Shops that stamp, machine and inspect flat parts still move them by hand between nests, benches and gauges. They need a six-axis industrial arm that takes over this carrying, delivered with a lifting tool for flat, airtight work of 180 mm square or more. The work may be touched on its upper face only. Stacks vary in height, and a part must not fall if the air fails. Cables must not hang where passing parts can catch them. Fitters must be able to change wiring on site without cutting it.

The arm runs two shifts indoors in dry, slightly dusty air. It stands on existing benches and is fed by an existing control cabinet. The maker is a machine builder with a foundry and a machine shop. It has no furnace for heat-treating light alloys, and one team of fitters builds every arm. We expect to sell 400 a year.

| Item | Target or limit |
|---|---|
| Reach, waist axis to wrist centre | 1,298 mm |
| Work lifted | 13 kg with the tool face down, 10 kg in any attitude |
| Axis speeds, waist to flange | 165, 130, 170, 280, 280, 420 °/s |
| Waist turn | at least 300° |
| Repeatability | ±0.1 mm |
| Stack height error taken up | 8 mm |
| Mass with lifting tool | 95 kg at most |
| Bench | four M12 on a 250 mm square; two 8 mm dowels, 190 mm apart, on the front bolt line |
| Tool face | ISO 9409-1-40-4-M6 |
| Supply | 200 V motor power, 24 V, 5 V, air at 0.39 MPa |
| Free services on the forearm | ten signal lines, four air lines |
| Enclosure | IP40 |
| Cost to make, without cabinet | €15,000; tooling €60,000 in all |

The designer's answer:

I start with the reach. I put the shoulder 180 mm ahead of the waist, make the upper arm 520 mm long and the forearm 590 mm, and set the forearm's axis 100 mm off the elbow. Stretched out, that gives 180 + 520 + √(590² + 100²) = 1,298 mm.

Two load cases rule. With the tool face down, 13 kg hangs 1,118 mm from the shoulder, which is 143 N m before the arm's own weight. With the links and lifting tool added, I estimate up to 370 N m at the shoulder and 165 N m at the elbow over both load cases, still to be tested. Held sideways, 10 kg sits 244 mm from the wrist centre: 90 mm to the flange and 154 mm through the tool. That asks 24 N m of the roll and bend axes.

**One arm, on one side**

A fork round the shoulder would share the load between two bearings. But the shoulder drum is 207 mm long, and a second arm beside it makes the machine about 100 mm wider and closes the end where the wiring has to enter. I hang one arm on the far side and let a single crossed roller bearing at each of the first four joints take the tilt. At the waist, the shoulder's peak asks 993 N m of tilt and the bearing takes 1,127.

**Wiring through the middle**

Leads looped outside the joints would snag. Housed servos with belts would leave the joint centres free, but they need room beside each drum. So the first four axes get hollow strain wave reducers with frameless motors built in behind them, and the harness runs along each axis inside a nylon tube. The harness is about 25 mm across. The elbow's tube is still 29 mm wide at its narrow end.

The reducers follow from the torques:

- **Waist:** size 45, 120:1. The axis is rated at 310 N m, with a 600 peak. It carries no weight on an upright arm, so it needs no holding brake.
- **Shoulder:** size 40, 160:1, with the axis rated at 380 N m against the 370. The next size down gives 178 and fails. The 4.3 N m motor gives 688 N m before losses, so the reducer sets the limit.
- **Elbow:** size 32, 120:1, with the axis rated at 170 N m against 165.
- **Roll:** size 25, 50:1, with the axis rated at 33 N m. Its bearing takes 258 N m of tilt against 236.

At 165 °/s the waist motor turns at 3,300 rpm, so its tail bearing has gap seals instead of rubbing ones.

The links are bolted to the reducers and hold by friction. At the shoulder, twelve M8 on an 84 mm circle, at 20 kN each and a friction of 0.12, hold 12 × 20 × 0.12 × 42 = 1,210 N m against the 800 peak. A diamond pin only sets the angle.

**Motors kept out of the wrist**

No motor cable needs to cross the last two axes if their motors stay in the forearm. Ordinary 38 mm square servos then do the job and cost less than hollow ones. A 150 W motor drives the bend through a belt and a 100:1 cup set. A 100 W motor drives the flange through a belt, mitre gears and an 80:1 set. The price is that the flange motor must also turn when the wrist bends; the controller sees to it. At 33 N m and 280 °/s the bend needs 161 W, so full load at full speed is for short moves only.

**Holding flat work from above**

Jaws need an edge, and I may only touch the top. I use suction. A foam mat encloses 96 × 134 − 90 × 36, or about 9,600 mm², which at −70 kPa holds 670 N, five times the weight of 13 kg. A non-return valve keeps the vacuum if the air fails, and a switch tells the controller whether the work is held. One twin 3/2 valve feeds the ejector and the puff that lets the work go; its ejector half is open when unpowered, so a power cut doesn't end the suction. The plate floats 10 mm on a ball spline. Its spring is fitted at 5.8 × (62 − 39) = 133 N, enough to carry 10 kg and the plate upside down without sinking. A finger, a pad and a cleat are fixed on posts on the plate.

**Castings for 400 a year**

The links are hollow, with bosses and ledges inside. Welded boxes would take fitters' time and need the same machining. Permanent moulds for eight shapes would use up the tooling money. I choose sand castings in A356, sent out for T6, with 2.5 mm of stock on most machined faces and 1.2° of draft. The base, turret, elbow housing and forearm lie on their sides, each round one core, so the parting follows the middle plane. The main walls run from 11 mm in the base to 5 mm in the forearm.

Flat covers and brackets are laser-cut, which needs no tools. Motor housings, shafts and hubs are turned; each motor housing has all its bores cut in one chucking, so that they share an axis. Only the four cable tubes are moulded: they are long, thin and must insulate.

**End stops**

The controller limits every axis. Behind it, the first three have soft aluminium crush blocks. At shoulder and elbow they are 12 × 10 × 20 mm, and a steel key meets their ends. Those blocks are sized for the loaded arm alone, 81 and 33 J; the energy of their motors' rotors must still be added. At the waist a bolt sinks into the side of the block. I estimate 189 J for the loaded arm stretched out at full speed, and the waist motor's rotor, about 0.0028 kg m² at 3,300 rpm, adds 170 J. A block 12 mm wide takes only 130 J, in 7 mm, so the waist's are 34 mm wide: at the same 18.6 kN they take all 360 J in 19 mm. That force acts 7 mm above the bolt's seat, which makes 130 N m. An M12 bolt bends at about 100 and an M16 at about 260, so I fit an M16. A crash test must still prove the stop. At 166 mm from the axis, the wider blocks and the bigger head cost 18° of waist turn.

**Assembly and service**

Each hollow drive is built on the bench as a cartridge and slides into its casting. The order is base, waist drive, turret, shoulder drive, upper arm, elbow with its two drives, forearm, wrist. Then come the harness, covers and lifting tool.

The harness is in two lengths that plug together under the turret's dome. Every lead of the arm's length is plugged or screwed on at both ends, and the guides are slit, so it comes out with nothing cut. Two backup cells sit behind a small lid on the rear panel, and one holds the encoder counts while the other is changed. Each axis has a 4 mm datum hole for zeroing.

**Check against the brief**

- Flat work of 180 mm square: met; the mat is 158 × 154 mm and touches only the top.
- Work held if the air fails: to be tested for leaks.
- Cables out of the way: missed at the wrist, where two air hoses and the vacuum switch's lead loop in the open from the forearm to the tool. One smooth sleeve with a sprung take-up must hold all three close to the wrist. I still have to work out where the take-up sits and how much hose it draws in; how much flange turn that leaves has to be tested.
- Wiring changed without cutting: to be tested.
- Reach: met, 1,298 mm.
- 13 kg face down: to be tested. My estimate leaves only 10 N m spare at the shoulder and 5 at the elbow.
- 10 kg in any attitude: to be tested. The tool's own 2.6 kg adds about 5 N m to the 24, against 33 at roll and bend. In steel, 10 kg at 180 mm square is 39 mm thick, which puts its centre 20 mm further out and adds 2, so thick work asks 24 + 5 + 2 = 31. A tool 20 mm longer would ask 34. The mat's grip on work held sideways also needs a test.
- Speeds: to be tested. The ratios ask 2,300 to 5,600 rpm of the motors.
- Waist turn: met, 322° against 300°.
- Repeatability: to be tested.
- Two shifts: not shown. The lives of reducers, bearings, belts and twisting leads must be worked out for a real duty cycle.
- Stack height: met, 10 mm against 8.
- Mass: met, 85 kg against 95.
- Bench: met, with four holes for M12 on a 250 mm square and two 8 mm dowel holes 190 mm apart on the front bolt line.
- Tool face: met, with four M6 on a 40 mm circle, a 50 mm rim, a 25 mm recess and a 6 mm pin hole.
- Supply: met for voltage; the motors run on 200 V, brakes and valves on 24 V, encoders on 5 V. For air it isn't shown: the ejector needs 0.35 of the 0.39 MPa, and the losses in the valves and 4 mm tube have to be worked out.
- Free services: ten signal lines, met. Four air lines, met: the twin valve runs the tool alone, so two 5/2 valves and the straight line leave 2 × 2 + 1 = 5. With the tool on two 5/2 valves, their other ports would switch with it, and only three lines would serve other uses.
- IP40: to be tested.
- 400 a year from one team: not shown; the fitters' hours for each arm must be added up.
- Cost and tooling: not costed; both need pricing before release. Sand castings and laser-cut sheet serve both, and plain wrist servos serve the first.

Some weak spots stay open. Renewing a crush block at the shoulder or elbow means taking the link off, which the buyer has yet to agree to. The castings have sharp cored corners, which need radii, and a few small spots that are hard to feed, for which the foundry must plan risers or chills. Several blind M3 holes in the forearm may break through: they are drilled 8 mm deep in walls of about 8 mm. Their screws reach only 5 mm in, so the holes must be made shallower.

I haven't yet drawn the hose sleeve and its take-up into the model below. They, the waist stop's crash test and the other open points above hold up its release.

design.py (build123d, millimetres) builds the pieces and their assembly, and ends with product, the parts list, where each made piece names the folder of its shop programs. Part 1 of 5:

FILE: design.py
"""Six-axis industrial arm, 1298 mm reach and 13 kg payload, with a plate gripper."""

import math
from collections import defaultdict
from typing import NamedTuple

from build123d import *


# ---------------------------------------------------------------- axes and pose
SHOULDER_X, SHOULDER_Z = 180, 475
ARM_LENGTH, ELBOW_OFFSET, FOREARM_LENGTH, FLANGE_REACH = 520, 100, 590, 90
POSE = {"J1": 0, "J2": 59, "J3": 61, "J4": 0, "J5": 60, "J6": 0}  # from the arm stretched upright
LIMITS = {"J1": (-161, 161), "J2": (-90, 135), "J3": (-80, 168), "J4": (-185, 185), "J5": (-120, 120), "J6": (-360, 360)}
RATIOS = {"J1": 120, "J2": 160, "J3": 120, "J4": 50, "J5": 100, "J6": 80}  # of the reducers

# ---------------------------------------------------------------- shop standards
STOCK = 2.5  # on cast faces that are machined
DRAFT = 1.2  # the foot, the drums and the limbs fall away from the parting
LEAN = math.tan(math.radians(DRAFT))
PRINT = 25  # how far a core stands out of its casting
LEAD_IN = 0.5
EDGE_BREAK = 0.3  # milled round the castings' cut faces where a hand meets them; left off the solids
PLAY = 0.04  # off the shaft of a sliding or bonded fit
TIGHT = 0.02  # at a bearing's rings
PITCH = {3: 0.5, 4: 0.7, 5: 0.8, 6: 1, 8: 1.25, 10: 1.5, 16: 2}
CLEAR = {3: 3.4, 4: 4.5, 5: 5.5, 6: 6.6, 8: 9}
CAP_HEAD = {3: (5.5, 2.5), 4: (7, 3), 5: (8.5, 4), 6: (10, 5), 8: (13, 6), 16: (24, 14)}  # ISO 4762: head, key
BUTTON_HEAD = {3: (5.7, 1.65, 2), 4: (7.6, 2.2, 2.5)}  # ISO 7380: head, height, key
WASHERS = {4: (9, 0.8), 5: (10, 1), 6: (12, 1.6), 8: (16, 1.6)}  # captive, ISO 10673: outside, thickness
WIDE_WASHER = (12, 1)  # M4, large series, for slots
X, Y, Z = Vector(1, 0, 0), Vector(0, 1, 0), Vector(0, 0, 1)
UP = (Align.CENTER, Align.CENTER, Align.MIN)
DOWN = (Align.CENTER, Align.CENTER, Align.MAX)


# ---------------------------------------------------------------- drives
class Reducer(NamedTuple):
    """A hollow strain wave unit: its flange seats on z = 0 and its output looks up."""
    flange_d: float
    flange_t: float
    pcd: float
    count: int
    screw: int
    body_d: float
    depth: float
    out_z: float
    out_d: float
    out_pcd: float
    out_count: int
    out_screw: int
    in_z: float
    in_d: float
    in_pcd: float
    in_screw: int
    shaft_d: float
    bore: float
    tube_flange: float  # of the cable tube that lines it
    way: float  # cable hole in the link that it carries

    spots = property(lambda g: ring(g.pcd, g.count))
    ties = property(lambda g: ring(g.pcd, 2, 3.5 * 360 / g.count))  # two screws that hold the motor on it
    clock = property(lambda g: polar(g.pcd / 2, 5.5 * 360 / g.count))  # the diamond pin through the motor's flange into the casting
    dowel = property(lambda g: polar(g.out_pcd / 2, 180 / g.out_count))


class SquaredReducer(Reducer):
    """Four flats fit its flange into a square link and take four of its screws away. Ties, dowel and datum stand in the corners."""
    spots = property(lambda g: [spot for k, spot in enumerate(ring(g.pcd, g.count)) if k % 3])
    ties = property(lambda g: ring(CORNER_PCD, 2, 45))
    clock = property(lambda g: polar(CORNER_PCD / 2, 135))
    datum = property(lambda g: polar(CORNER_PCD / 2, -45))


class Motor(NamedTuple):
    """A built-in hollow servo under a reducer."""
    size: str
    gear: Reducer
    flange_t: float
    stator_d: float
    stack: float
    winding: float
    gap_d: float
    rotor_bore: float
    journal: float
    bearing_d: float
    brake_t: float
    tail_pcd: float
    bearing_w: float = 10
    sleeve_wall: float = 3.5

    sleeve_d = property(lambda m: m.gear.body_d + 2 * m.sleeve_wall)
    liner_d = property(lambda m: m.stator_d - 0.3)
    bearing = property(lambda m: (m.journal, m.bearing_d, m.bearing_w))
    flat = property(lambda m: m.journal / 2 - 2)
    lead = property(lambda m: (m.tail_pcd / 2 - 1, 0))
    stack_top = property(lambda m: m.gear.in_z - 2)
    stack_foot = property(lambda m: m.stack_top - m.stack)
    wall_z = property(lambda m: m.stack_foot - m.winding - 3)
    back_z = property(lambda m: m.wall_z - m.bearing_w - WAVE_H - PILOT)
    tail_z = property(lambda m: m.back_z - m.brake_t - ENCODER_T)
    post = property(lambda m: m.brake_t + ENCODER_T + SADDLE_GAP)
    posts = property(lambda m: ring(m.tail_pcd, 2, 90))


INPUT_SCREWS, DOWEL, TIE_GRIP = 6, 4, 5.5
FLANGE_DOWEL, FLANGE_DOWEL_L = 6, 20
# Beside a pilot or a round dowel stands a diamond pin. Its two lands clock the joint, and it lets their distance be 0.1 off either way.
PIN_SHANK, LINK_PIN_SHANK, PIN_LAND = 8, 6, 0.2  # the length that is pressed into a flange, and into a link; a land's width as a share of the diameter
BALL_TRACK, WAVE_H, WAVE_T, ENCODER_T, SADDLE_GAP, AIR_GAP = 1, 2, 0.6, 8, 4, 0.6
WAVE_WASHERS = {"Waist": (5, 4.3), "Large": (5, 3.6), "Small": (4, 4.5), "Roll": (4, 3.4)}  # waves, free height
FLANGE_FLATS, CORNER_PCD = 103, 105
PILOT, TUBE_FLANGE_T, TUBE_WALL, TUBE_DRAFT = 2, 2, 1.6, 0.6
GATE_FLAT = 1  # off the rim of a cable tube's flange, so that the gate's stub touches nothing
SIZE_45 = Reducer(195, 16, 180, 18, 6, 160, 44, 32, 134, 100, 12, 8, -52, 70, 61, 4, 62, 52, 84, 76)  # its bearing takes 1127 N m of tilt; J2's peak asks 993
SIZE_40 = Reducer(175, 14, 158, 12, 6, 140, 40, 30, 118, 84, 12, 8, -48, 64, 55, 4, 55, 46, 68, 60)
SIZE_32 = Reducer(147, 11, 132, 12, 5, 115, 32.5, 25, 97, 72, 12, 6, -39.5, 54, 45, 4, 44, 36, 58, 50)
SIZE_25 = SquaredReducer(115, 9, 102, 12, 4, 90, 27.5, 21, 76, 57, 12, 4, -33.5, 42, 35.5, 3, 35, 29, 48, 42)  # takes 258 N m of tilt; the peaks of J1 and J3 together ask 236
WAIST = Motor("Waist", SIZE_45, 6, 133, 20, 6.5, 101, 84, 80, 100, 0, 114)  # J1, without a brake
LARGE = Motor("Large", SIZE_40, 6, 115, 25, 6.5, 87, 72, 70, 90, 18, 104)  # J2
SMALL = Motor("Small", SIZE_32, 5, 100, 15, 6, 75, 62, 60, 78, 14, 89)  # J3
ROLL = Motor("Roll", SIZE_25, 5, 85, 13, 5.5, 63, 52, 50, 65, 14, 77, 7, 2)  # J4


class Stop(NamedTuple):
    """An end stop: a steel key, sunk in the arm's hub, meets a buffer at either end of a segment that is dowelled to the reducer's flange."""
    gear: Reducer
    limits: tuple
    screws: tuple  # angles of the flange screws that hold the segment
    key_angle: float  # on the hub
    datum_angle: float  # on the hub: with the joint at zero, a pin drops through it into the segment

    orbit = property(lambda s: s.gear.pcd / 2 - 0.5)
    thickness = property(lambda s: s.gear.out_z - PILOT - JOINT_GAP - s.gear.flange_t)
    seat = property(lambda s: s.thickness - s.gear.screw)
    spots = property(lambda s: [polar(s.gear.pcd / 2, angle % 360) for angle in s.screws])
    passed = property(lambda s: [spot for spot in s.gear.spots if spot not in s.spots])  # flange screws that are sunk, for the key to pass
    dowels = property(lambda s: [polar(s.gear.pcd / 2, angle) for angle in (s.screws[0] + 8.5, s.screws[-1] - 8.5)])
    datum_r = property(lambda s: s.orbit - 2.5)


KEY_L, KEY_W, KEY_H, KEY_SUNK, KEY_BEVEL, KEY_SEAT, KEY_SCREWS = 36, 13, 22, 10.5, 20, 16, [(0, 6), (0, -6)]
# A buffer is a crush block of soft aluminium, renewed after a crash. It bears a drive's peak torque (10 kN at J2) unmarked and yields from 13 kN.
# At J2 and J3 it takes the loaded arm at full speed, 81 and 33 J, in 5 and 2.2 mm. At J1 the stop bolt sinks into the side of a wider one: 360 J in 19 mm.
BUFFER_W, WAIST_BUFFER_W, BUFFER_H, BUFFER_L, OVERRUN = 12, 34, 10, 20, 1  # touched so many degrees past the limit
DATUM, SEGMENT_DATUM = 4, -15  # the pin by which each axis is zeroed; its angle on a stop segment
STOPS = {"J2": Stop(SIZE_40, LIMITS["J2"], (-30, 0, 30), sum(LIMITS["J2"]) / 2 - 90, 90 - SEGMENT_DATUM),
         "J3": Stop(SIZE_32, LIMITS["J3"], (-30, 0), 15 - sum(LIMITS["J3"]) / 2, 180 - SEGMENT_DATUM)}

# ---------------------------------------------------------------- base
BARREL_D, BASE_H = 292, 281
FOOT, FOOT_T, FOOT_CORNER, FOOT_EDGE, FOOT_BLEND, FOOT_RELIEF, RELIEF_H = 300, 27, 10, 1.5, 2, 184, 3
FOOT_BOLTS, FOOT_HOLE, FOOT_DOWEL = 250, 14, 8
FOOT_SEAT, FOOT_SEAT_D = 18, 21  # counterbores for ISO 4762 M12 on ISO 7092 washers
BOX_X, BOX_W, BOX_H, BOX_CROWN, BOX_BLEND = -210, 170, 184, 7, 14
BOX_WINDOW, PANEL_Z = (136, 148), 94
STOP_X, LUG_X, LUG_W, LUG_H, LUG_BLEND = 166, 181, 36, 38, 4
FLOOR_OPENING, FLOOR_PLATE_D, FLOOR_PCD, FLOOR_RECESS, FLOOR_Z = 228, 260, 246, 8, 21
BASE_WALL, BOX_WALL, DECK_T, DECK_BOSS_T, WAIST_DATUM_X = 11, 7, 11, 19, -106
JOINT_GAP = 2

# ---------------------------------------------------------------- turret
TURRET_Z = BASE_H + JOINT_GAP
TURRET_WALL, TURRET_FLOOR = 9, 16
DECK_Z, DECK_EDGE, NECK_X, NECK_Z, WEB_HALF, WEB_BLEND = 437, 6, 62, 541, 99, 24
# height, radius of the barrel, reach of the web toward the shoulder
TURRET_ROWS = [(272, 146, 90), (294, 146, 104), (316, 146, 127), (338, 146, 148), (360, 146, 167), (382, 145, 184), (404, 141, 196),
               (426, 133, 200), (448, 124, 200), (470, 117, 200), (492, 111, 200), (514, 106, 200), (536, 103, 200), (558, 101, 200)]
DECK_SWEEP = [(-55, DECK_Z), (15, 453), (NECK_X, 494)]
SHOULDER_D, SHOULDER_NEAR, SHOULDER_FAR, SHOULDER_BLEND = 200, -107, 100, 8
SHOULDER_COVER_D, SHOULDER_COVER_PCD, DRUM_COVER_T = 196, 182, 8
DOME_D, DOME_H, DOME_RIM, DOME_WALL, DOME_PCD, DOME_SCREWS = 212, 45, 7, 4, 190, (72, 128, 232, 288)
DECK_OPENING, DECK_OPENING_X, JUNCTION_PCD = 132, -7, 148
EYE_X, EYE_Z, EYE_BOSS_D, EYE_Y = -12, 340, 30, 148
DOG_W, DOG_X, DOG_TOP = 24, STOP_X + 8, 345
DOG_WEB = 14  # between its two buffers
FACET_X, FACET_TILT, FACET_HOLES = -120, 25, [(22, -15), (-22, -15)]  # the mounting flat behind the dome: its top edge, lean and threads
NECK_EAR, NECK_EAR_T = (60, 84, 520), 24

# ---------------------------------------------------------------- upper arm
ARM_PARTING, ARM_EDGE, HUB_BLEND = 150, 12, 10
# along the arm, near face, far face, half depth
ARM_ROWS = [(0, 110, 198, 84), (170, 111, 192, 74), (340, 102, 175, 66), (ARM_LENGTH, 91, 163, 60)]
ELBOW_D, ELBOW_NEAR, ELBOW_FAR = 158, -80, 77
SHOULDER_HUB, ELBOW_HUB = (SHOULDER_FAR + JOINT_GAP, 203), (ELBOW_FAR + JOINT_GAP, 170)  # near and far face
ARM_WALL, SHOULDER_HUB_T, ELBOW_HUB_T, HUB_SCREW_SEATS = 8, 14, 11.5, (102, 86)
HUB_OPENING, HUB_COVER_D, HUB_COVER_PCD = 104, 128, 117
MID_X, MID_Y, MID_COVER_D, MID_PCD, MID_OPENING = 322, 111, 104, 90, 74
SCOOP = [(107, -32), (142, 30), (160, 92)]  # radius from the waist axis and height across the arm, with the arm laid back

# ---------------------------------------------------------------- elbow housing
TUBE_HALF, TUBE_CORNER, DRUM_BLEND, ROLL_SEAM = 56, 32, 6, 266
ELBOW_COVER_D, ELBOW_COVER_PCD = 154, 140
# a point on the back, the point on the belly across from it, half width
ELBOW_ROWS = [((-64, -104), (60, -128), 69), ((-60, -43), (72, -113), 69), ((-25, 8), (85, -99), 68), ((26, 43), (101, -86), 64),
              ((92, 56), (127, -71), 58), ((156, 56), (168, -58), 56), *[((x, TUBE_HALF), (x, -TUBE_HALF), TUBE_HALF) for x in (205, 232, 254, 272)]]
HATCH_X, HATCH_HALF, HATCH_Y = (97, 212), 40, 57
HATCH_SCREWS = [(107, 0), (201, 29), (201, -29)]
HATCH_OPENING, HATCH_OPENING_X = (82, 60), 158
TOP_BOSS_X, TOP_BOSS_Y, TOP_BOSS_Z = 134, 24, 63
BACK_HOLES, BACK_HOLE_Y = [(-36, -19), (39, 35)], 50  # along and height of the mounting threads at either side of the back; their spot faces
DRUM_RIB_ANGLE, DRUM_RIB_W, DRUM_RIB_H, DRUM_RIB_NEAR = 15, 24, 5, -50  # under the drum
ELBOW_WALL, ROLL_LEDGE_T, MOUTH_WALL = 5, 13, 4

# ---------------------------------------------------------------- forearm
FOREARM_X = ROLL_SEAM + 1
FOREARM_WALL, FOREARM_FLOOR, GROMMET_LAND = 5, 12, 5.5
NECK_ROWS = [(261, 56, 55, 32), (292, 55, 55, 29), (323, 51, 55, 22), (354, 46, 54, 14)]  # along, half width, half height, corner
COVER_X, COVER_CORNER_X, CROTCH_X = 332, 346, 513
FORK_IN, FORK_OUT = 42, 50
CHEEK_IN, CHEEK_PAD_D = 41, 92  # a pad inside each cheek is faced from the same side as its seat
COVER_SCREWS = [(358, 50), (358, -50), (515, 50), (515, -50), (FOREARM_LENGTH + 50, 0)]
COVER_ROWS = [(0, 0), (11, 0.9), (19, 4), (26, 11), (32.5, 21), (37.5, 33)]  # height over the rim, inset
COVER_ROOM_ROWS = [(0, 3.5), (10.5, 4.4), (17.3, 7.3), (23.4, 13.5), (29.3, 22.7), (33.9, 33.8)]
CROWN_X, CROWN_ROWS = 436, [(31, 160, 66), (38, 146, 50), (40.5, 128, 36)]  # the covers' raised panel: height over the rim, length, width
MOTOR_WINDOW, MOTOR_WINDOW_X, CROTCH_HOLE = (140, 43), 430, 68
USER_X, USER_PLATE, VALVE_X, VALVE_PLATE, PAD_Z, SOCKET_X = 309, (74, 72), 352, (74, 62), 57, 302
USER_OPENING, VALVE_OPENING = (54, 58), (54, 46)
SENSOR_X, SENSOR_Y, SENSOR_BOSS_D, SENSOR_THREAD, SENSOR_PITCH = 306, 55, 21, 10, 0.75  # the gripper's socket in the far wall

# ---------------------------------------------------------------- wrist
WRIST_D, WRIST_HALF, NOSE_D, NOSE_X = 92, 40, 80, 56
COLLAR_D, COLLAR_X, COLLAR_PCD, COLLAR_SPIGOT = 79, 80, 71.5, 62
HUB_D, HUB_Y, SUPPORT_D, SUPPORT_Y, GEAR_ROOM_D, NOSE_FLOOR = 56, 28.5, 49, 25, 32, 30.5
SUPPORT_PCD, CHEEK_PCD, CAP_SPIGOT, CAP_D, BEND_DATUM = 42, 87, 80, 93, (0, 38)
BEND_BEARING_Z, SUPPORT_BEARING_Z = 44, 41.5
CORD, CORD_ROOM = 1.5, (2, 1.2)  # the wrist's O-rings; width and depth of their grooves


class CupSet(NamedTuple):
    """A strain wave component set: the circular spline seats on z = 0 and the cup hangs below."""
    d: float
    width: float
    pcd: float
    teeth_d: float
    cup: float
    boss_d: float
    boss_t: float
    boss_bore: float
    boss_pcd: float
    boss_count: int
    boss_screw: int
    dowel_pcd: float

    screws = property(lambda c: ring(c.boss_pcd, c.boss_count, 180 / c.boss_count))
    dowels = property(lambda c: ring(c.dowel_pcd, 2))


CUP_20 = CupSet(70, 7.5, 62, 50.8, 21.5, 32, 4, 16, 24, 8, 5, 27)  # J5
CUP_17 = CupSet(60, 6.5, 54, 43.2, 21.5, 27, 3.5, 11, 19, 6, 5, 21.5)  # J6
CUP_DOWEL, CUP_DOWEL_L = 3, {"J5": 16, "J6": 12}  # diamond pins; the cups' screws hold 130 and 85 N m by friction
BEND_BEARING, SUPPORT_BEARING, FLANGE_BEARING = (60, 76, 8), (50, 65, 7), (40, 65, 10)  # bore, outside, width
SHAFT_BEARING = (8, 16, 5)  # 688


# ================================================================ modelling aids
def facing(way, x=0, y=0, z=0):
    """The plane through a point that looks along way; on a wall, its own y is up."""
    return Plane((x, y, z), X if way.Z else Z.cross(way), way)


def polar(r, angle):
    return r * math.cos(math.radians(angle)), r * math.sin(math.radians(angle))


def ring(pcd, count, start=0):
    return [polar(pcd / 2, start + 360 * k / count) for k in range(count)]


def corners(wide, high):
    return [(i * wide / 2, j * high / 2) for i, j in ((1, 1), (-1, 1), (-1, -1), (1, -1))]


def oblong(wide, high, corner):
    with BuildSketch() as sketch:
        RectangleRounded(wide, high, corner)
    return sketch.sketch


def disc(d):
    with BuildSketch() as sketch:
        Circle(d / 2)
    return sketch.sketch


def half_section(profile, edge=LEAD_IN):
    """The sketch of a turned piece from its corners (diameter, z), or (diameter, z, radius) if rounded. Square outer corners get a lead-in."""
    points = [Vector(p[0] / 2, p[1]) for p in profile]
    sense = sum(a.cross(b).Z for a, b in zip(points, points[1:] + points[:1]))
    with BuildSketch(Plane.XZ) as sketch:
        Polygon(*(points if sense > 0 else points[::-1]), align=None)
        for k, point in enumerate(points):
            before, after = point - points[k - 1], points[(k + 1) % len(points)] - point
            corner = sketch.vertices().sort_by_distance(point)[0]
            if len(profile[k]) > 2:
                fillet(corner, profile[k][2])
            elif edge and point.X and before.cross(after).Z * sense > 0 and abs(before.dot(after)) < 1e-6:
                chamfer(corner, min(edge, round(0.3 * min(before.length, after.length), 1)))
    return sketch.sketch


def drum(plane, profile):
    """A cast round body about the plane's normal."""
    with BuildPart() as body:
        revolve(half_section(profile, 0), Axis.Z)
    return plane * body.part


def boss(plane, outline, height, draft=1.5):
    """A drafted pad, or the print of a core, standing on the plane."""
    with BuildPart() as pad:
        extrude(outline, amount=height, dir=Z, taper=draft)
    return plane * pad.part


def parted(points, half):
    """A block with this side view (x, z) at the parting y = 0, drafted toward both sides."""
    with BuildPart() as block:
        with BuildSketch(Plane.XZ):
            Polygon(*points, align=None)
        extrude(amount=half, both=True, taper=DRAFT)
    return block.part


def span(x0, x1, z0, z1):
    return [(x0, z0), (x1, z0), (x1, z1), (x0, z1)]


def limb_section(plane, near, far, half, corner):
    """A rounded section from near to far across, whose top and bottom fall away from the parting line."""
    with BuildSketch(plane) as sketch:
        Polygon((near, -half - near * LEAN), (0, -half), (far, far * LEAN - half), (far, half - far * LEAN), (0, half), (near, half + near * LEAN), align=None)
        fillet([v for v in sketch.vertices() if abs(v.X) > 1], corner)
    return sketch.sketch


class Cut(NamedTuple):
    """A machined feature. Its plane lies at the mouth and looks out of the metal."""
    name: str
    kind: str  # face, pocket, contour, bore, seat, back, drill, ream or tap
    plane: Plane
    size: object  # a diameter, or the sketch of an outline
    depth: float = 0
    spots: tuple = ((0, 0),)
    over: float = 0  # metal over the plane that goes too
    fine: float = 0  # the pitch of a fine thread

    pitch = property(lambda c: c.fine or PITCH[c.size])


def cut_features(cuts):
    """Takes machined features out of the part that is being built."""
    for cut in cuts:
        places = [cut.plane.location * Pos(*spot) for spot in cut.spots]
        d, deep, top = cut.size, -cut.depth, cut.over
        if cut.kind == "contour":  # what lies outside the outline goes
            d = disc(2 * d.bounding_box().diagonal) - d
        if isinstance(d, Sketch):
            extrude([at * Pos(Z=deep) * d.face() for at in places], amount=top - deep, dir=cut.plane.z_dir, mode=Mode.SUBTRACT)
            continue
        wall = [(d, top), (d, deep)]
        if cut.kind == "seat":
            wall = [(d + 2 * LEAD_IN, 0), (d, -LEAD_IN), (d, deep)]
        if cut.kind == "tap":  # the tap drill goes two pitches further
            wall += [(d - cut.pitch, deep), (d - cut.pitch, deep - 2 * cut.pitch)]
        if cut.kind == "ream":  # and the drill before a reamer, a millimetre
            wall += [(d - 0.2, deep), (d - 0.2, deep - 1)]
        tool = drum(Plane.XY, [(0, top), *wall, (0, wall[-1][1])])
        with Locations(*places):
            add(tool, mode=Mode.SUBTRACT)


def output_cuts(name, plane, gear, wall):
    """Where a link is bolted to a reducer's output: pilot, recess for the cable tube, cable way, screw holes and a blind hole that keeps the pin captive."""
    return [Cut(f"{name} pilot", "seat", plane, gear.out_d, PILOT),
            Cut(f"{name} tube recess", "bore", plane.offset(-PILOT), gear.tube_flange, TUBE_FLANGE_T + 0.2),
            Cut(f"{name} cable way", "bore", plane, gear.way, wall + STOCK + 1),
            Cut(f"{name} output screws", "drill", plane.offset(-PILOT), CLEAR[gear.out_screw], wall + STOCK - 1, ring(gear.out_pcd, gear.out_count)),
            Cut(f"{name} dowel hole", "ream", plane.offset(-PILOT), DOWEL, LINK_PIN_SHANK, [polar(gear.out_pcd / 2, -180 / gear.out_count)])]


def drive_cuts(name, seat, motor, wall, thread):
    """Where a drive sits in a casting: room for the flanges, seat of the motor housing, dowel hole and threads."""
    gear, ledge = motor.gear, seat.offset(-motor.flange_t)
    return [Cut(f"{name} ledge", "bore", ledge, gear.flange_d + 2, over=gear.out_z + motor.flange_t),
            Cut(f"{name} drive seat", "seat", ledge, motor.sleeve_d, wall + 1),
            Cut(f"{name} clocking hole", "ream", ledge, FLANGE_DOWEL, FLANGE_DOWEL + 1, [gear.clock]),
            Cut(f"{name} flange threads", "tap", ledge, gear.screw, thread, gear.spots)]


# ================================================================ where the links stand
ARM = Pos(SHOULDER_X, 0, SHOULDER_Z) * Rot(Y=POSE["J2"] - 90)
ELBOW = ARM * Pos(X=ARM_LENGTH) * Rot(Y=POSE["J3"]) * Pos(Z=ELBOW_OFFSET)  # x runs along J4; the forearm shares it
WRIST = ELBOW * Pos(X=FOREARM_LENGTH) * Rot(Y=POSE["J5"])  # x runs along J6
TOOL = WRIST * Pos(X=FLANGE_REACH) * Rot(Y=-90)  # z points into the flange

# The seats of the four hollow reducers, each in the casting that holds it.
J1_SEAT = Plane((0, 0, TURRET_Z + PILOT - SIZE_45.out_z), -X, Z)
J2_SEAT = facing(Y, SHOULDER_X, SHOULDER_HUB[0] + PILOT - SIZE_40.out_z, SHOULDER_Z)
J3_SEAT = facing(Y, 0, ELBOW_HUB[0] + PILOT - SIZE_32.out_z, -ELBOW_OFFSET)
J4_SEAT = facing(X, FOREARM_X + PILOT - SIZE_25.out_z)


# ================================================================ base
UNDERSIDE, BASE_RIM, PANEL_FACE = facing(-Z), facing(Z, z=BASE_H), facing(-X, BOX_X, 0, PANEL_Z)
BASE_LEDGE = J1_SEAT.origin.Z - WAIST.flange_t
EARTH_FACE = facing(-Y, -157, -BOX_W / 2, 64)
PANEL_SCREWS = corners(152, 154) + [(76, 0), (-76, 0)]
BASE_CUTS = [
    Cut("mounting face", "face", facing(-Z, -32), oblong(380, 310, 5), over=8),
    Cut("relief", "pocket", UNDERSIDE, oblong(FOOT_RELIEF, FOOT + 30, 12), RELIEF_H),
    Cut("relief under the box", "pocket", facing(-Z, -192), oblong(76, BOX_W + 30, 12), RELIEF_H),
    Cut("bottom plate recess", "bore", UNDERSIDE, FLOOR_PLATE_D + 2, FLOOR_RECESS),
    Cut("bottom plate threads", "tap", UNDERSIDE.offset(-FLOOR_RECESS), 4, 9, ring(FLOOR_PCD, 6)),
    Cut("holes for M12 bolts", "drill", UNDERSIDE, FOOT_HOLE, FOOT_T + 3, corners(FOOT_BOLTS, FOOT_BOLTS)),
    Cut("dowel holes", "ream", UNDERSIDE, FOOT_DOWEL, 12, [(FOOT_BOLTS / 2, 95), (FOOT_BOLTS / 2, -95)]),
    *drive_cuts("J1", J1_SEAT, WAIST, DECK_BOSS_T, 15),
    Cut("rim", "face", BASE_RIM, 2 * LUG_X + 6, over=8),
    Cut("J1 datum", "ream", facing(Z, WAIST_DATUM_X, 0, BASE_LEDGE + STOCK), DATUM, 8),
    Cut("stop bolt thread", "tap", BASE_RIM, 16, 27, [(-STOP_X, 0)]),
    Cut("bolt seats", "back", UNDERSIDE.offset(-FOOT_SEAT), FOOT_SEAT_D, FOOT_T + 2 - FOOT_SEAT, corners(FOOT_BOLTS, FOOT_BOLTS)),
]
BOX_THREADS = [Cut("panel threads", "tap", PANEL_FACE, 4, 9, PANEL_SCREWS), Cut("earth thread", "tap", EARTH_FACE, 4, BOX_WALL + 2)]


def box_section(plane, inset=0, rise=0, foot=-15):
    """The connector box from behind: upright sides under an arched top."""
    half, top, low = BOX_W / 2 - inset, BOX_H + rise - inset - PANEL_Z, foot - PANEL_Z
    with BuildSketch(plane) as sketch:
        with BuildLine():
            Polyline((-half, top), (-half, low), (half, low), (half, top))
            ThreePointArc((half, top), (0, top + BOX_CROWN), (-half, top))
        make_face()
        fillet(sketch.vertices(), 5)
    return sketch.sketch


def base_outside():
    roof, crown = STOCK + LEAN * FOOT / 2, FOOT_T + LEAN * FOOT / 2
    with BuildPart() as foot:
        add(parted(span(-FOOT / 2 * (1 + LEAN), FOOT / 2 * (1 + LEAN), -12, crown), FOOT / 2))
        fillet([e for e in foot.edges() if abs(e.center().Y) > FOOT / 2 - 1 and e.length < FOOT / 2], FOOT_CORNER)
        fillet([e for e in foot.edges() if e.center().Z > FOOT_T - 1 and abs(e.center().Y) > 1], FOOT_EDGE)
    with BuildPart() as lug:
        add(parted(span(-LUG_X, -BARREL_D / 2 + 8, BASE_H - LUG_H, BASE_H + 20), LUG_W / 2))
        fillet([e for e in lug.edges() if e.center().X < 2 - LUG_X and e.center().Z < BASE_H - LUG_H + 2], 12)
        fillet([e for e in lug.edges() if abs(e.center().Y) > LUG_W / 2 - 1 and e.center().X < -BARREL_D / 2 and e.center().Z < BASE_H + 10], LUG_BLEND)
    with BuildPart() as base:
        with Locations((0, 0, -40)):
            Cylinder(BARREL_D / 2, BASE_H + 50, align=UP)
        loft([box_section(PANEL_FACE.offset(6)), box_section(PANEL_FACE.offset(-110), rise=12)])
        fillet(base.edges(Select.NEW), BOX_BLEND)
        add(foot.part)
        fillet([e for e in base.edges(Select.NEW) if e.center().Z > FOOT_T - FOOT_EDGE], FOOT_BLEND)
        add(lug.part)
        fillet([e for e in base.edges(Select.NEW) if e.center().Z < BASE_H], LUG_BLEND)
        add(parted(span(BOX_X - STOCK - LEAN * BOX_W / 2, FOOT, -roof, BASE_H + roof), FOOT), mode=Mode.INTERSECT)
    return base.part


def base_room():
    inner, deck = BARREL_D - 2 * BASE_WALL, BASE_LEDGE + STOCK - DECK_T
    with BuildPart() as room:
        revolve(half_section([(0, FLOOR_Z), (inner, FLOOR_Z, 8), (inner, deck, 8), (SIZE_45.pcd + 42, deck), (SIZE_45.pcd + 18, BASE_LEDGE - DECK_BOSS_T), (0, BASE_LEDGE - DECK_BOSS_T)], 0), Axis.Z)
        loft([box_section(PANEL_FACE.offset(-14), BOX_WALL, 1, 12), box_section(PANEL_FACE.offset(-110), BOX_WALL, 11, FLOOR_Z + 1)])
    return room.part


def base_openings():
    inner, deck, seat, recess = BARREL_D - 2 * BASE_WALL, BASE_LEDGE + STOCK, WAIST.sleeve_d - 2 * STOCK, FLOOR_PLATE_D + 2 - 2 * STOCK
    rim, cap = BASE_H + STOCK, 2 * LUG_X + 4  # the core forms the rim, which the casting first stands on
    return [drum(Plane.XY, [(0, -PRINT - 8), (recess, -PRINT), (recess, FLOOR_RECESS - STOCK), (FLOOR_OPENING, FLOOR_RECESS - STOCK), (FLOOR_OPENING, 30), (0, 30)]),
            drum(Plane.XY, [(0, deck - 30), (seat, deck - 30), (seat, deck), (inner, deck, 6), (inner, rim), (cap, rim), (cap, BASE_H + PRINT), (0, BASE_H + PRINT + 8)]),
            boss(PANEL_FACE.offset(-20), limb_section(Plane.XY, -BOX_WINDOW[0] / 2, BOX_WINDOW[0] / 2, BOX_WINDOW[1] / 2, 12), 22, 0),
            boss(PANEL_FACE, limb_section(Plane.XY, -BOX_W / 2 - 5, BOX_W / 2 + 5, PANEL_Z + 14, 4), PRINT, 0)]


def make_base():
    with BuildPart() as base:
        add(base_outside())
        add([base_room(), *base_openings()], mode=Mode.SUBTRACT)
        cut_features(BASE_CUTS + BOX_THREADS)
    return base.part


# ================================================================ turret
TURRET_FOOT, DECK = facing(-Z, z=TURRET_Z), facing(Z, z=DECK_Z)
SHOULDER_AXIS, SHOULDER_FACE = facing(Y, SHOULDER_X, 0, SHOULDER_Z), facing(-Y, SHOULDER_X, SHOULDER_NEAR, SHOULDER_Z)
EYE_FACES = [facing(side * Y, EYE_X, side * EYE_Y, EYE_Z) for side in (-1, 1)]
TURRET_EARTH = -45  # between the output screws
FACET = Plane((FACET_X, 0, DECK_Z), -Y, (-X).rotate(Axis.Y, FACET_TILT))
FACET_THREADS = [Cut("mounting threads", "tap", FACET, 5, TURRET_WALL + 4, FACET_HOLES)]
DOME_SPOTS = [polar(DOME_PCD / 2, angle) for angle in DOME_SCREWS]
JUNCTION_SCREWS = [(DECK_OPENING_X + x, y) for x, y in ring(JUNCTION_PCD, 3, 60)]


def dome_outline(grow=0):
    """Round about the waist, and cut straight where the shoulder's neck rises."""
    with BuildSketch() as sketch:
        Circle(DOME_D / 2 + grow)
        split(bisect_by=Plane.YZ.offset(NECK_X + grow), keep=Keep.BOTTOM)
        fillet(sketch.vertices().group_by(Axis.X)[-1], 12 + grow)
    return sketch.sketch


TURRET_CUTS = [
    Cut("underside", "face", TURRET_FOOT, 2 * DOG_X + 6, over=8),
    Cut("buffer seats", "pocket", facing(-Z, DOG_X - BUFFER_L / 2, 0, TURRET_Z), oblong(BUFFER_L + 8, BUFFER_W, 3.2), BUFFER_H + 1, ring(DOG_WEB + BUFFER_W, 2, 90)),
    *output_cuts("J1", TURRET_FOOT, SIZE_45, TURRET_FLOOR),
    Cut("J1 screw seat", "back", TURRET_FOOT.offset(-TURRET_FLOOR), SIZE_45.out_pcd + 20, 6),
    Cut("J1 datum", "ream", TURRET_FOOT, DATUM, TURRET_FLOOR + 3, [(WAIST_DATUM_X, 0)]),
    Cut("earth thread", "tap", TURRET_FOOT.offset(-PILOT), 4, TURRET_FLOOR, [polar(SIZE_45.out_pcd / 2, TURRET_EARTH)]),
    Cut("dome seat", "pocket", DECK, dome_outline(1), over=STOCK + 1),
    Cut("dome threads", "tap", DECK, 4, 9.5, DOME_SPOTS),
    Cut("junction plate threads", "tap", DECK, 4, 12, JUNCTION_SCREWS),
    Cut("drum, far face", "face", SHOULDER_AXIS.offset(SHOULDER_FAR), SHOULDER_D + 6, over=STOCK + 6),
    *drive_cuts("J2", J2_SEAT, LARGE, DECK_BOSS_T, 13),
    Cut("drum, near face", "face", SHOULDER_FACE, SHOULDER_D + SHOULDER_BLEND, over=STOCK + 1),
    Cut("shoulder cover threads", "tap", SHOULDER_FACE, 4, 9, ring(SHOULDER_COVER_PCD, 3, 90)),
    *[Cut("eye bolt seat", "face", plane, EYE_BOSS_D + 4, over=STOCK + 1) for plane in EYE_FACES],
    *[Cut("eye bolt thread", "tap", plane, 10, 24) for plane in EYE_FACES],
]


def turret_section(z, radius, reach, wall=0):
    """The round barrel, blended into the square-shouldered web that carries the drum."""
    points = []
    for angle in range(0, 360, 6):
        along, across = polar(1, angle)
        length = reach * (1 - 0.05 * abs(across)) if along > 0 else WEB_HALF / 2
        web = (abs(along / (length - wall)) ** 5 + abs(across / (WEB_HALF - wall)) ** 5) ** -0.2
        blend = max(WEB_BLEND - abs(radius - wall - web), 0) ** 2 / (4 * WEB_BLEND)
        points.append((*polar(max(radius - wall, web) + blend, angle), z))
    return Face(Wire(Edge.make_spline(points, periodic=True, parameters=list(range(len(points) + 1)))))


def behind_facet(wall=0):
    corners = [FACET.from_local_coords((0, along, out)) for along, out in ((-90, -wall), (20, -wall), (20, 40), (-90, 40))]
    with BuildPart() as block:
        with BuildSketch(Plane.XZ):
            Polygon(*[(corner.X, corner.Z) for corner in corners], align=None)
        extrude(amount=WEB_HALF, both=True, taper=-DRAFT)
    return block.part


def turret_outside():
    foot = TURRET_Z - STOCK - LEAN * BARREL_D / 2
    with BuildPart() as sky:  # all above the deck, its sweep and the neck
        for y in (-BARREL_D / 2, 0, BARREL_D / 2):
            drop = LEAN * (abs(y) - DOME_D / 2 - 20)
            with BuildSketch(Plane((drop, y, -drop), X, -Y)) as side:
                with BuildLine():
                    ThreePointArc(*DECK_SWEEP)
                    Polyline(DECK_SWEEP[-1], (NECK_X, NECK_Z), (260, NECK_Z), (260, 600), (-200, 600), (-200, DECK_Z), DECK_SWEEP[0])
                make_face()
                for point, radius in ((DECK_SWEEP[0], 150), (DECK_SWEEP[-1], 30), ((NECK_X, NECK_Z), 9)):
                    fillet(side.vertices().sort_by_distance((*point, 0))[0], radius)
        loft(ruled=True)
    with BuildPart() as turret:
        loft([turret_section(*row) for row in TURRET_ROWS])
        add(sky.part, mode=Mode.SUBTRACT)
        fillet(turret.edges(Select.NEW), DECK_EDGE)
        add(behind_facet(), mode=Mode.SUBTRACT)
        add(parted(span(-200, 320, foot, 620), BARREL_D), mode=Mode.INTERSECT)
        half = BARREL_D / 2
        add(drum(SHOULDER_AXIS, [(0, -half), (SHOULDER_D - 2.5, -half), (SHOULDER_D + 3.5, 0), (SHOULDER_D - 2.5, half), (0, half)]))
        fillet(turret.edges(Select.NEW), SHOULDER_BLEND)
        for end in (SHOULDER_FACE, SHOULDER_AXIS.offset(SHOULDER_FAR)):
            add(boss(end.offset(STOCK), disc(SHOULDER_D + 2 * SHOULDER_BLEND), half - SHOULDER_FAR, -30), mode=Mode.SUBTRACT)
        add(parted(span(BARREL_D / 2 - 6, DOG_X, foot + 2, DOG_TOP + 40), DOG_W / 2) & parted([(130, 270), (200, 270), (200, DOG_TOP - 25), (130, DOG_TOP)], DOG_W))
        add(boss(facing(Y, *NECK_EAR), oblong(34, 38, 8), NECK_EAR_T, 2))
        add([boss(plane.offset(-10), disc(EYE_BOSS_D + 1), 10 + STOCK, 3) for plane in EYE_FACES])
    return turret.part


def turret_room():
    wall, ledge = TURRET_WALL, J2_SEAT.origin.Y - LARGE.flange_t
    inner = SHOULDER_D - 2 * wall
    with BuildPart() as room:
        loft([turret_section(*row, wall) for row in TURRET_ROWS])
        with BuildSketch(Plane.XZ) as side:
            low, step = TURRET_Z + TURRET_FLOOR + 1.5, NECK_X + 3 + wall
            Polygon((-200, low), (260, low), (260, NECK_Z - wall), (step, NECK_Z - wall), (step, DECK_Z - wall - 1), (-200, DECK_Z - wall - 1), align=None)
            fillet(side.vertices(), 6)
        extrude(amount=BARREL_D, both=True, mode=Mode.INTERSECT)
        add(behind_facet(wall - 1), mode=Mode.SUBTRACT)
        add(drum(SHOULDER_AXIS, [(0, ledge - DECK_BOSS_T), (inner - 4, ledge - DECK_BOSS_T), (inner + 10, ledge), (inner + 10, SHOULDER_FAR - 2), (0, SHOULDER_FAR - 2)]), mode=Mode.SUBTRACT)
        add(drum(SHOULDER_AXIS, [(0, SHOULDER_NEAR + 14), (inner - 20, SHOULDER_NEAR + 14), (inner, SHOULDER_NEAR + 22), (inner, ledge - DECK_BOSS_T, 6), (0, ledge - DECK_BOSS_T)]))
        add([boss(Plane(plane.origin, X, -plane.z_dir), disc(EYE_BOSS_D), 20, 10) for plane in EYE_FACES], mode=Mode.SUBTRACT)
    return room.part


def turret_openings():
    ledge, seat, mouth = J2_SEAT.origin.Y - LARGE.flange_t + STOCK, LARGE.sleeve_d - 2 * STOCK, SIZE_40.flange_d - 2
    return [drum(SHOULDER_AXIS, [(0, ledge - 30), (seat, ledge - 30), (seat, ledge), (mouth, ledge), (mouth - 3, SHOULDER_FAR + PRINT), (0, SHOULDER_FAR + PRINT)]),
            boss(SHOULDER_FACE.offset(-20), disc(SHOULDER_COVER_PCD - 12), 20 + PRINT),
            boss(facing(Z, DECK_OPENING_X, 0, DECK_Z - 20), disc(DECK_OPENING), 30, 0),
            boss(DECK.offset(STOCK), dome_outline(3), NECK_Z - DECK_Z + 10, 0)]


def make_turret():
    with BuildPart() as turret:
        add(turret_outside())
        add([turret_room(), *turret_openings()], mode=Mode.SUBTRACT)
        cut_features(TURRET_CUTS + FACET_THREADS)
    return turret.part


# ================================================================ upper arm
ARM_HUBS = [(0, SHOULDER_D, SHOULDER_HUB, SHOULDER_HUB_T, SIZE_40), (ARM_LENGTH, ELBOW_D, ELBOW_HUB, ELBOW_HUB_T, SIZE_32)]
HUB_FACES = [facing(-Y, x, near) for x, _, (near, _), _, _ in ARM_HUBS]
HUB_BACKS = [facing(Y, x, far) for x, _, (_, far), _, _ in ARM_HUBS]
MID_FACE = facing(-Y, MID_X, MID_Y)
KEY_SEATS = [Plane(face.location * Rot(Z=stop.key_angle) * Pos(X=stop.orbit)) for face, stop in zip(HUB_FACES, STOPS.values())]
ARM_EARTH, ARM_EARTH_R, KEY_PAD_H = -105, 46.5, 21


def key_outline(play=0):
    return oblong(KEY_W - play, KEY_L - play, 2.7)


ARM_CUTS = [
    *[Cut("hub back", "bore", plane, d - 6, over=STOCK + 1) for plane, d in zip(HUB_BACKS, (SHOULDER_D, ELBOW_D))],
    *[Cut("screw seat", "bore", facing(Y, x, near + wall), seat, over=STOCK + 1) for (x, _, (near, _), wall, _), seat in zip(ARM_HUBS, HUB_SCREW_SEATS)],
    *[Cut("hub cover threads", "tap", plane, 4, 12, ring(HUB_COVER_PCD, 4, 45)) for plane in HUB_BACKS],
    *[Cut("hub face", "bore", plane, d + 2, over=7) for plane, d in zip(HUB_FACES, (SHOULDER_D, ELBOW_D))],
    *output_cuts("J2", HUB_FACES[0], SIZE_40, SHOULDER_HUB_T),
    *output_cuts("J3", HUB_FACES[1], SIZE_32, ELBOW_HUB_T),
    *[Cut("stop key pocket", "pocket", plane, key_outline(), KEY_SUNK) for plane in KEY_SEATS],
    *[Cut("stop key threads", "tap", plane.offset(-KEY_SUNK), 5, 12.5, KEY_SCREWS) for plane in KEY_SEATS],
    *[Cut(f"{axis} datum", "ream", plane, DATUM, 18, [polar(stop.datum_r, stop.datum_angle)]) for plane, (axis, stop) in zip(HUB_FACES, STOPS.items())],
    Cut("earth thread", "tap", HUB_FACES[0].offset(-PILOT), 4, SHOULDER_HUB_T + 2, [polar(ARM_EARTH_R, ARM_EARTH)]),
    Cut("mid cover recess", "bore", MID_FACE, MID_COVER_D + 4, over=16),
    Cut("mid cover threads", "tap", MID_FACE, 4, 10, ring(MID_PCD, 4, 45)),
]


def arm_beam(wall=0):
    with BuildPart() as beam:
        loft([limb_section(facing(X, x, ARM_PARTING), near + wall - ARM_PARTING, far - wall - ARM_PARTING, half - wall, ARM_EDGE - wall) for x, near, far, half in ARM_ROWS])
    return beam.part


def arm_scoop(wall=0):
    """What the beam lacks where it passes over the turret."""
    with BuildPart() as scoop:
        with BuildSketch(Plane((SHOULDER_X, 0, 0), -Y, -X)):
            with BuildLine():
                arc = [(r + 1.15 * wall, z) for r, z in SCOOP]
                ThreePointArc(*arc)
                Polyline(arc[-1], (0, arc[-1][1]), (0, arc[0][1]), arc[0])
            make_face()
        revolve(axis=Axis((SHOULDER_X, 0, 0), Z))
    return scoop.part


def arm_hub(x, d, near, far):
    widest = d - 1 + 2 * LEAN * (ARM_PARTING - near + STOCK)
    return drum(Plane((x, 0, 0), X.rotate(Axis.Y, 165), Y), [(0, near - STOCK), (d - 1, near - STOCK), (widest, ARM_PARTING), (widest - 2 * LEAN * (far + STOCK - ARM_PARTING), far + STOCK, ARM_EDGE + 2), (0, far + STOCK)])


def upper_arm_outside():
    with BuildPart() as arm:
        add(arm_beam())
        for x, d, faces, _, _ in ARM_HUBS:
            add(arm_hub(x, d, *faces))
            fillet(arm.edges(Select.NEW), HUB_BLEND)
        add(arm_scoop() - arm_hub(0, SHOULDER_D - 0.6, SHOULDER_FAR, SHOULDER_HUB[1]), mode=Mode.SUBTRACT)  # it ends on the shoulder hub
    return arm.part

def upper_arm_room():
    with BuildPart() as room:
        add(arm_beam(ARM_WALL))
        add(arm_scoop(ARM_WALL), mode=Mode.SUBTRACT)
        with Locations((SHOULDER_D / 2 - 45, 0, 0)):
            Box(ARM_LENGTH - (SHOULDER_D + ELBOW_D) / 2 + 80, 500, 200, align=(Align.MIN, Align.CENTER, Align.CENTER), mode=Mode.INTERSECT)
        for x, d, (near, far), wall, _ in ARM_HUBS:
            inner = d - 2 * ARM_WALL - 2
            add(drum(facing(Y, x), [(0, near + wall + 1.5), (inner, near + wall + 1.5, 6), (inner, far - 9, 8), (0, far - 9)]))
        add(boss(facing(Y, MID_X, MID_Y - 16), disc(MID_COVER_D + 14), 24, 3), mode=Mode.SUBTRACT)
        add([boss(-plane, oblong(KEY_W + 16, KEY_L + 16, 8), KEY_PAD_H, 5) for plane in KEY_SEATS], mode=Mode.SUBTRACT)
    return room.part


def upper_arm_openings():
    return [*[boss(plane.offset(-14), disc(HUB_OPENING + 1), 14 + PRINT) for plane in HUB_BACKS],
            boss(MID_FACE.offset(-12), disc(MID_OPENING), 22 + PRINT)]


def make_upper_arm():
    with BuildPart() as arm:
        add(upper_arm_outside())
        add([upper_arm_room(), *upper_arm_openings()], mode=Mode.SUBTRACT)
        cut_features(ARM_CUTS)
    return arm.part


# ================================================================ elbow housing
ELBOW_AXIS, ELBOW_FACE = facing(Y, z=-ELBOW_OFFSET), facing(-Y, 0, ELBOW_NEAR, -ELBOW_OFFSET)
ELBOW_MOUTH, ROLL_LEDGE = facing(X, ROLL_SEAM), J4_SEAT.offset(-ROLL.flange_t)
HATCH_FACES = [Plane((0, side * HATCH_Y, 0), X, side * Y) for side in (-1, 1)]
BACK_FACES = [facing(side * Y, x, side * BACK_HOLE_Y, z) for x, z in BACK_HOLES for side in (-1, 1)]


def mouth_outline(across):
    """Follows the outside of the roll seam."""
    return oblong(across, across, TUBE_CORNER - TUBE_HALF + across / 2)


def hatch_outline(grow=0):
    """A D, round toward the elbow."""
    back, front, half = HATCH_X[0] - grow, HATCH_X[1] + grow, HATCH_HALF + grow
    with BuildSketch() as sketch:
        Polygon((back, 7 - half), (front, -half), (front, half), (back, half - 7), align=None)
        fillet(sketch.vertices().group_by(Axis.X)[0], half - 7)
        fillet(sketch.vertices().group_by(Axis.X)[-1], 10 + grow)
    return sketch.sketch


ELBOW_CUTS = [
    Cut("drum, near face", "face", ELBOW_FACE, ELBOW_D + 4, over=STOCK + 1),
    Cut("elbow cover threads", "tap", ELBOW_FACE, 4, 9, ring(ELBOW_COVER_PCD, 3, 90)),
    Cut("drum, far face", "face", ELBOW_AXIS.offset(ELBOW_FAR), ELBOW_D + 4, over=STOCK + 1),
    *drive_cuts("J3", J3_SEAT, SMALL, 15, 11),
    *[Cut("hatch seat", "pocket", plane, hatch_outline(2), over=8) for plane in HATCH_FACES],
    *[Cut("hatch threads", "tap", plane, 4, 8, HATCH_SCREWS) for plane in HATCH_FACES],
    Cut("mouth", "face", ELBOW_MOUTH, oblong(2 * TUBE_HALF + 6, 2 * TUBE_HALF + 6, 20), over=8),
    Cut("J4 ledge", "pocket", ELBOW_MOUTH, mouth_outline(2 * (TUBE_HALF - MOUTH_WALL)), ROLL_SEAM - ROLL_LEDGE.origin.X),
    *drive_cuts("J4", J4_SEAT, ROLL, ROLL_LEDGE_T, ROLL_LEDGE_T + 1.5)[1:],
    Cut("J4 datum", "ream", ROLL_LEDGE, DATUM, ROLL_LEDGE_T + 1, [SIZE_25.datum]),  # its pin goes in through a hatch
    Cut("mounting pad", "face", facing(Z, TOP_BOSS_X, 0, TOP_BOSS_Z), oblong(30, 80, 5), over=7),
    Cut("mounting threads", "tap", facing(Z, TOP_BOSS_X, 0, TOP_BOSS_Z), 5, 7, ring(2 * TOP_BOSS_Y, 2, 90)),
    *[Cut("spot face on the back", "bore", plane, 10, over=14) for plane in BACK_FACES],
    *[Cut("thread on the back", "tap", plane, 5, 8) for plane in BACK_FACES],
]


def elbow_neck(wall=0):
    """The neck that fans out of the drum and straightens along J4."""
    sections = []
    for back, belly, half in ELBOW_ROWS:
        top, low = Vector(back[0], 0, back[1]), Vector(belly[0], 0, belly[1])
        plane = Plane((top + low) / 2, Y, Y.cross(top - low))
        sections.append(limb_section(plane, wall - half, half - wall, (top - low).length / 2 - wall, TUBE_CORNER - wall))
    with BuildPart() as neck:
        loft(sections)
    return neck.part


def elbow_housing_outside():
    near, far = ELBOW_NEAR - STOCK, ELBOW_FAR + STOCK
    with BuildPart() as housing:
        add(elbow_neck())
        add(drum(ELBOW_AXIS, [(0, near), (ELBOW_D, near), (ELBOW_D + 3.5, 0), (ELBOW_D, far), (0, far)]))
        fillet(housing.edges(Select.NEW), DRUM_BLEND)
        rib = Plane(ELBOW_AXIS.location * Rot(Z=-DRUM_RIB_ANGLE) * Pos(Y=-ELBOW_D / 2))
        add([boss(plane, oblong(DRUM_RIB_W, 2 * DRUM_RIB_H, 4), length, DRAFT) for plane, length in ((rib, ELBOW_FAR - 2), (-rib, -DRUM_RIB_NEAR))])
        add([boss(plane.offset(-12), hatch_outline(1.5), 12 + STOCK, 3) for plane in HATCH_FACES])
        add(parted([(TOP_BOSS_X - 16, TUBE_HALF - 4), (TOP_BOSS_X + 10, TUBE_HALF - 4), (TOP_BOSS_X + 7, TOP_BOSS_Z + 2), (TOP_BOSS_X - 7, TOP_BOSS_Z + 2)], TOP_BOSS_Y + 8))
        add(parted(span(-200, ROLL_SEAM + STOCK + 1, -300, 100), 100), mode=Mode.INTERSECT)
    return housing.part


def elbow_housing_room():
    inner, ledge, seat = ELBOW_D - 2 * ELBOW_WALL, J3_SEAT.origin.Y - SMALL.flange_t, ROLL.sleeve_d - 2 * STOCK
    with BuildPart() as room:
        add(elbow_neck(ELBOW_WALL))
        add(drum(ELBOW_AXIS, [(0, ledge - 15), (ELBOW_D - 4, ledge - 15), (ELBOW_D + 2, ledge - 5), (ELBOW_D + 2, ELBOW_FAR), (0, ELBOW_FAR)]), mode=Mode.SUBTRACT)
        add(drum(ELBOW_AXIS, [(0, ELBOW_NEAR + 13), (inner, ELBOW_NEAR + 13), (inner + 3.5, 0), (inner + 2, ledge - 15, 4), (0, ledge - 15)]))
        add(drum(ROLL_LEDGE, [(seat, -ROLL_LEDGE_T, 2), (3 * TUBE_HALF, -ROLL_LEDGE_T), (3 * TUBE_HALF, TUBE_HALF), (seat, TUBE_HALF)]), mode=Mode.SUBTRACT)
        with Locations(*[plane.offset(-13) for plane in BACK_FACES]):
            Cylinder(8, 30, align=UP, mode=Mode.SUBTRACT)
    return room.part


def elbow_housing_openings():
    ledge, seat, mouth = J3_SEAT.origin.Y - SMALL.flange_t + STOCK, SMALL.sleeve_d - 2 * STOCK, SIZE_32.flange_d - 2
    with BuildPart() as window:  # open to the wall, but for the cover's three bosses
        add(boss(ELBOW_FACE.offset(-15), disc(ELBOW_D - 2 * ELBOW_WALL - 1), 15 + PRINT))
        with Locations(ELBOW_FACE.offset(-16)):
            with PolarLocations(ELBOW_COVER_PCD / 2 + 2, 3, 90):
                Cone(7, 8.5, 17 + PRINT, align=UP, mode=Mode.SUBTRACT)
    half, deep = TUBE_HALF - MOUTH_WALL - STOCK, ROLL_SEAM - ROLL_LEDGE.origin.X - STOCK
    return [drum(ELBOW_AXIS, [(0, ledge - 30), (seat, ledge - 30), (seat, ledge), (mouth, ledge), (mouth - 3, ELBOW_FAR + PRINT), (0, ELBOW_FAR + PRINT)]),
            window.part,
            *[boss(facing(side * Y, HATCH_OPENING_X, side * (HATCH_Y - 12)), oblong(*HATCH_OPENING, 20), 12 + PRINT) for side in (-1, 1)],
            boss(ELBOW_MOUTH.offset(-deep), limb_section(Plane.XY, -half, half, half, TUBE_CORNER - TUBE_HALF + half), deep + PRINT, 0)]


def make_elbow_housing():
    with BuildPart() as housing:
        add(elbow_housing_outside())
        add([elbow_housing_room(), *elbow_housing_openings()], mode=Mode.SUBTRACT)
        cut_features(ELBOW_CUTS)
    return housing.part


# ================================================================ forearm
FOREARM_BACK = facing(-X, FOREARM_X)
CHEEKS = [Plane((0, side * FORK_OUT, 0), X, side * Y) for side in (-1, 1)]
SUPPORT_CHEEK, GEAR_CHEEK = [Plane((FOREARM_LENGTH, side * FORK_OUT, 0), X, side * Y) for side in (-1, 1)]
USER_FACE, VALVE_FACE = facing(Z, USER_X, 0, PAD_Z), facing(-Z, VALVE_X, 0, -PAD_Z)
PADS = [(USER_FACE, USER_PLATE, USER_OPENING), (VALVE_FACE, VALVE_PLATE, VALVE_OPENING)]
SENSOR_FACE = facing(Y, SENSOR_X, SENSOR_Y)
J5_BELT_SPAN, J6_BELT_SPAN, PLATE_SCREWS = 120, 195, 56
J5_MOTOR_X, J6_MOTOR_X = FOREARM_LENGTH - J5_BELT_SPAN, FOREARM_LENGTH - J6_BELT_SPAN


def pad_screws(plate):
    return corners(plate[0] - 10, plate[1] - 12)


def fork_outline(plane=Plane.XY, inset=0):
    """The side view of the fork and its covers: round about J5, bowed at the rear."""
    half, back = TUBE_HALF - inset, COVER_X + 0.8 * inset
    corner = back + (COVER_CORNER_X - COVER_X) * half / TUBE_HALF
    with BuildSketch(plane) as sketch:
        with BuildLine():
            Line((corner, -half), (FOREARM_LENGTH, -half))
            ThreePointArc((FOREARM_LENGTH, -half), (FOREARM_LENGTH + half, 0), (FOREARM_LENGTH, half))
            Line((FOREARM_LENGTH, half), (corner, half))
            ThreePointArc((corner, half), (back, 0), (corner, -half))
        make_face()
        fillet(sketch.vertices().group_by(Axis.X)[0], 8 + inset / 3)
    return sketch.sketch


FOREARM_CUTS = [
    *[Cut("cover seat", "pocket", plane, fork_outline(inset=-1), over=6) for plane in CHEEKS],
    *[Cut("cover threads", "tap", plane, 3, 7, COVER_SCREWS) for plane in CHEEKS],
    *[Cut("motor plate threads", "tap", plane, 4, 10, [(x, PLATE_SCREWS / 2), (x, -PLATE_SCREWS / 2)]) for plane, x in zip(CHEEKS, (J6_MOTOR_X, J5_MOTOR_X))],
    Cut("gear cap threads", "tap", GEAR_CHEEK, 3, 10, ring(CHEEK_PCD, 8, 22.5)),
    Cut("gear cap seat", "seat", GEAR_CHEEK, CAP_SPIGOT, FORK_OUT - BEND_BEARING_Z),
    Cut("J5 bearing shoulder", "bore", GEAR_CHEEK, BEND_BEARING[1] - 5.5, FORK_OUT - CHEEK_IN + STOCK + 1),
    Cut("support bearing seat, in line", "seat", GEAR_CHEEK.offset(-FORK_OUT - CHEEK_IN), SUPPORT_BEARING[1] - 2 * TIGHT, SUPPORT_BEARING_Z + SUPPORT_BEARING[2] - CHEEK_IN),  # tight to 80 C
    Cut("support bearing shoulder", "bore", SUPPORT_CHEEK, SUPPORT_BEARING[1] - 5, FORK_OUT - CHEEK_IN + STOCK + 1),
    *[Cut("inside of the cheek", "back", cheek.offset(CHEEK_IN - FORK_OUT), CHEEK_PAD_D + 4, 2 * STOCK) for cheek in (SUPPORT_CHEEK, GEAR_CHEEK)],
    Cut("J5 datum", "ream", SUPPORT_CHEEK, DATUM, FORK_OUT - CHEEK_IN + 1, [BEND_DATUM]),
    Cut("sensor socket seat", "bore", SENSOR_FACE, SENSOR_BOSS_D + 3, over=STOCK + 1),
    Cut("back face", "face", FOREARM_BACK, oblong(2 * TUBE_HALF + 6, 2 * TUBE_HALF + 6, 20), over=8),
    *output_cuts("J4", FOREARM_BACK, SIZE_25, FOREARM_FLOOR),
    Cut("room for the grommet's lip", "bore", FOREARM_BACK, SIZE_25.tube_flange, FOREARM_FLOOR - GROMMET_LAND),
    Cut("J4 screw seat", "back", FOREARM_BACK.offset(-FOREARM_FLOOR), SIZE_25.out_pcd + 11, 4),
    Cut("J4 datum", "ream", FOREARM_BACK, DATUM, 5, [(-SIZE_25.datum[0], SIZE_25.datum[1])]),
    *[Cut("plate seat", "face", plane, oblong(plate[0] + 6, plate[1] + 6, 5), over=5) for plane, plate, _ in PADS],
    *[Cut("plate threads", "tap", plane, 3, 7, pad_screws(plate)) for plane, plate, _ in PADS],
]
SENSOR_SOCKET_THREAD = [Cut("sensor socket thread", "tap", SENSOR_FACE, SENSOR_THREAD, 12, fine=SENSOR_PITCH)]


def forearm_outside():
    with BuildPart() as forearm:
        loft([limb_section(facing(X, x), -wide, wide, high, corner) for x, wide, high, corner in NECK_ROWS])
        extrude(fork_outline(Plane.XZ, -0.7), amount=FORK_OUT + STOCK, both=True, taper=DRAFT)
        for x, (length, width), low, high in ((USER_X, USER_PLATE, 30, PAD_Z + STOCK), (VALVE_X, VALVE_PLATE, -PAD_Z - STOCK, -30)):
            add(parted(span(x - length / 2 - 1, x + length / 2 + 1, low, high), width / 2 + 0.5))
        add(boss(SENSOR_FACE.offset(-5), disc(SENSOR_BOSS_D), 5 + STOCK))
        add(parted(span(FOREARM_X - STOCK - 1, 700, -100, 100), 100), mode=Mode.INTERSECT)
    return forearm.part


def forearm_room():
    wall = FOREARM_WALL
    rows = [(FOREARM_X + FOREARM_FLOOR + 1.5, 50, 49, 27), (320, 45, 49, 20), (COVER_X - 3, FORK_IN, 49, 19), (CROTCH_X - wall - 1, FORK_IN, 50, 16)]
    with BuildPart() as room:
        loft([limb_section(facing(X, x), -wide, wide, high, corner) for x, wide, high, corner in rows], ruled=True)
    return room.part


def forearm_openings():
    reach = TUBE_HALF + PRINT
    with BuildPart() as gap:
        add(parted(span(CROTCH_X - 5, FOREARM_LENGTH + reach, -reach, reach), FORK_OUT))
        with BuildSketch():
            with Locations((CROTCH_X + 100, 0)):
                RectangleRounded(200, 2 * FORK_IN, 5)
        extrude(amount=reach + 1, both=True, mode=Mode.INTERSECT)
        pads = [facing(-side * Y, FOREARM_LENGTH, side * FORK_IN) for side in (-1, 1)]
        add([boss(plane, disc(CHEEK_PAD_D), FORK_IN - CHEEK_IN + STOCK, 20) for plane in pads], mode=Mode.SUBTRACT)
    return [gap.part, boss(facing(X, CROTCH_X - 10), disc(CROTCH_HOLE), 15, 0),
            *[boss(facing(side * Y, MOTOR_WINDOW_X, side * (FORK_IN - 4)), oblong(*MOTOR_WINDOW, 6), 12 + PRINT) for side in (-1, 1)],
            *[boss(Plane(plane.offset(-14).origin, Y, plane.z_dir), limb_section(Plane.XY, -width / 2, width / 2, length / 2, 6), 14 + PRINT, 0) for plane, _, (length, width) in PADS]]


def make_forearm():
    with BuildPart() as forearm:
        add(forearm_outside())
        add([forearm_room(), *forearm_openings()], mode=Mode.SUBTRACT)
        cut_features(FOREARM_CUTS + SENSOR_SOCKET_THREAD)
    return forearm.part
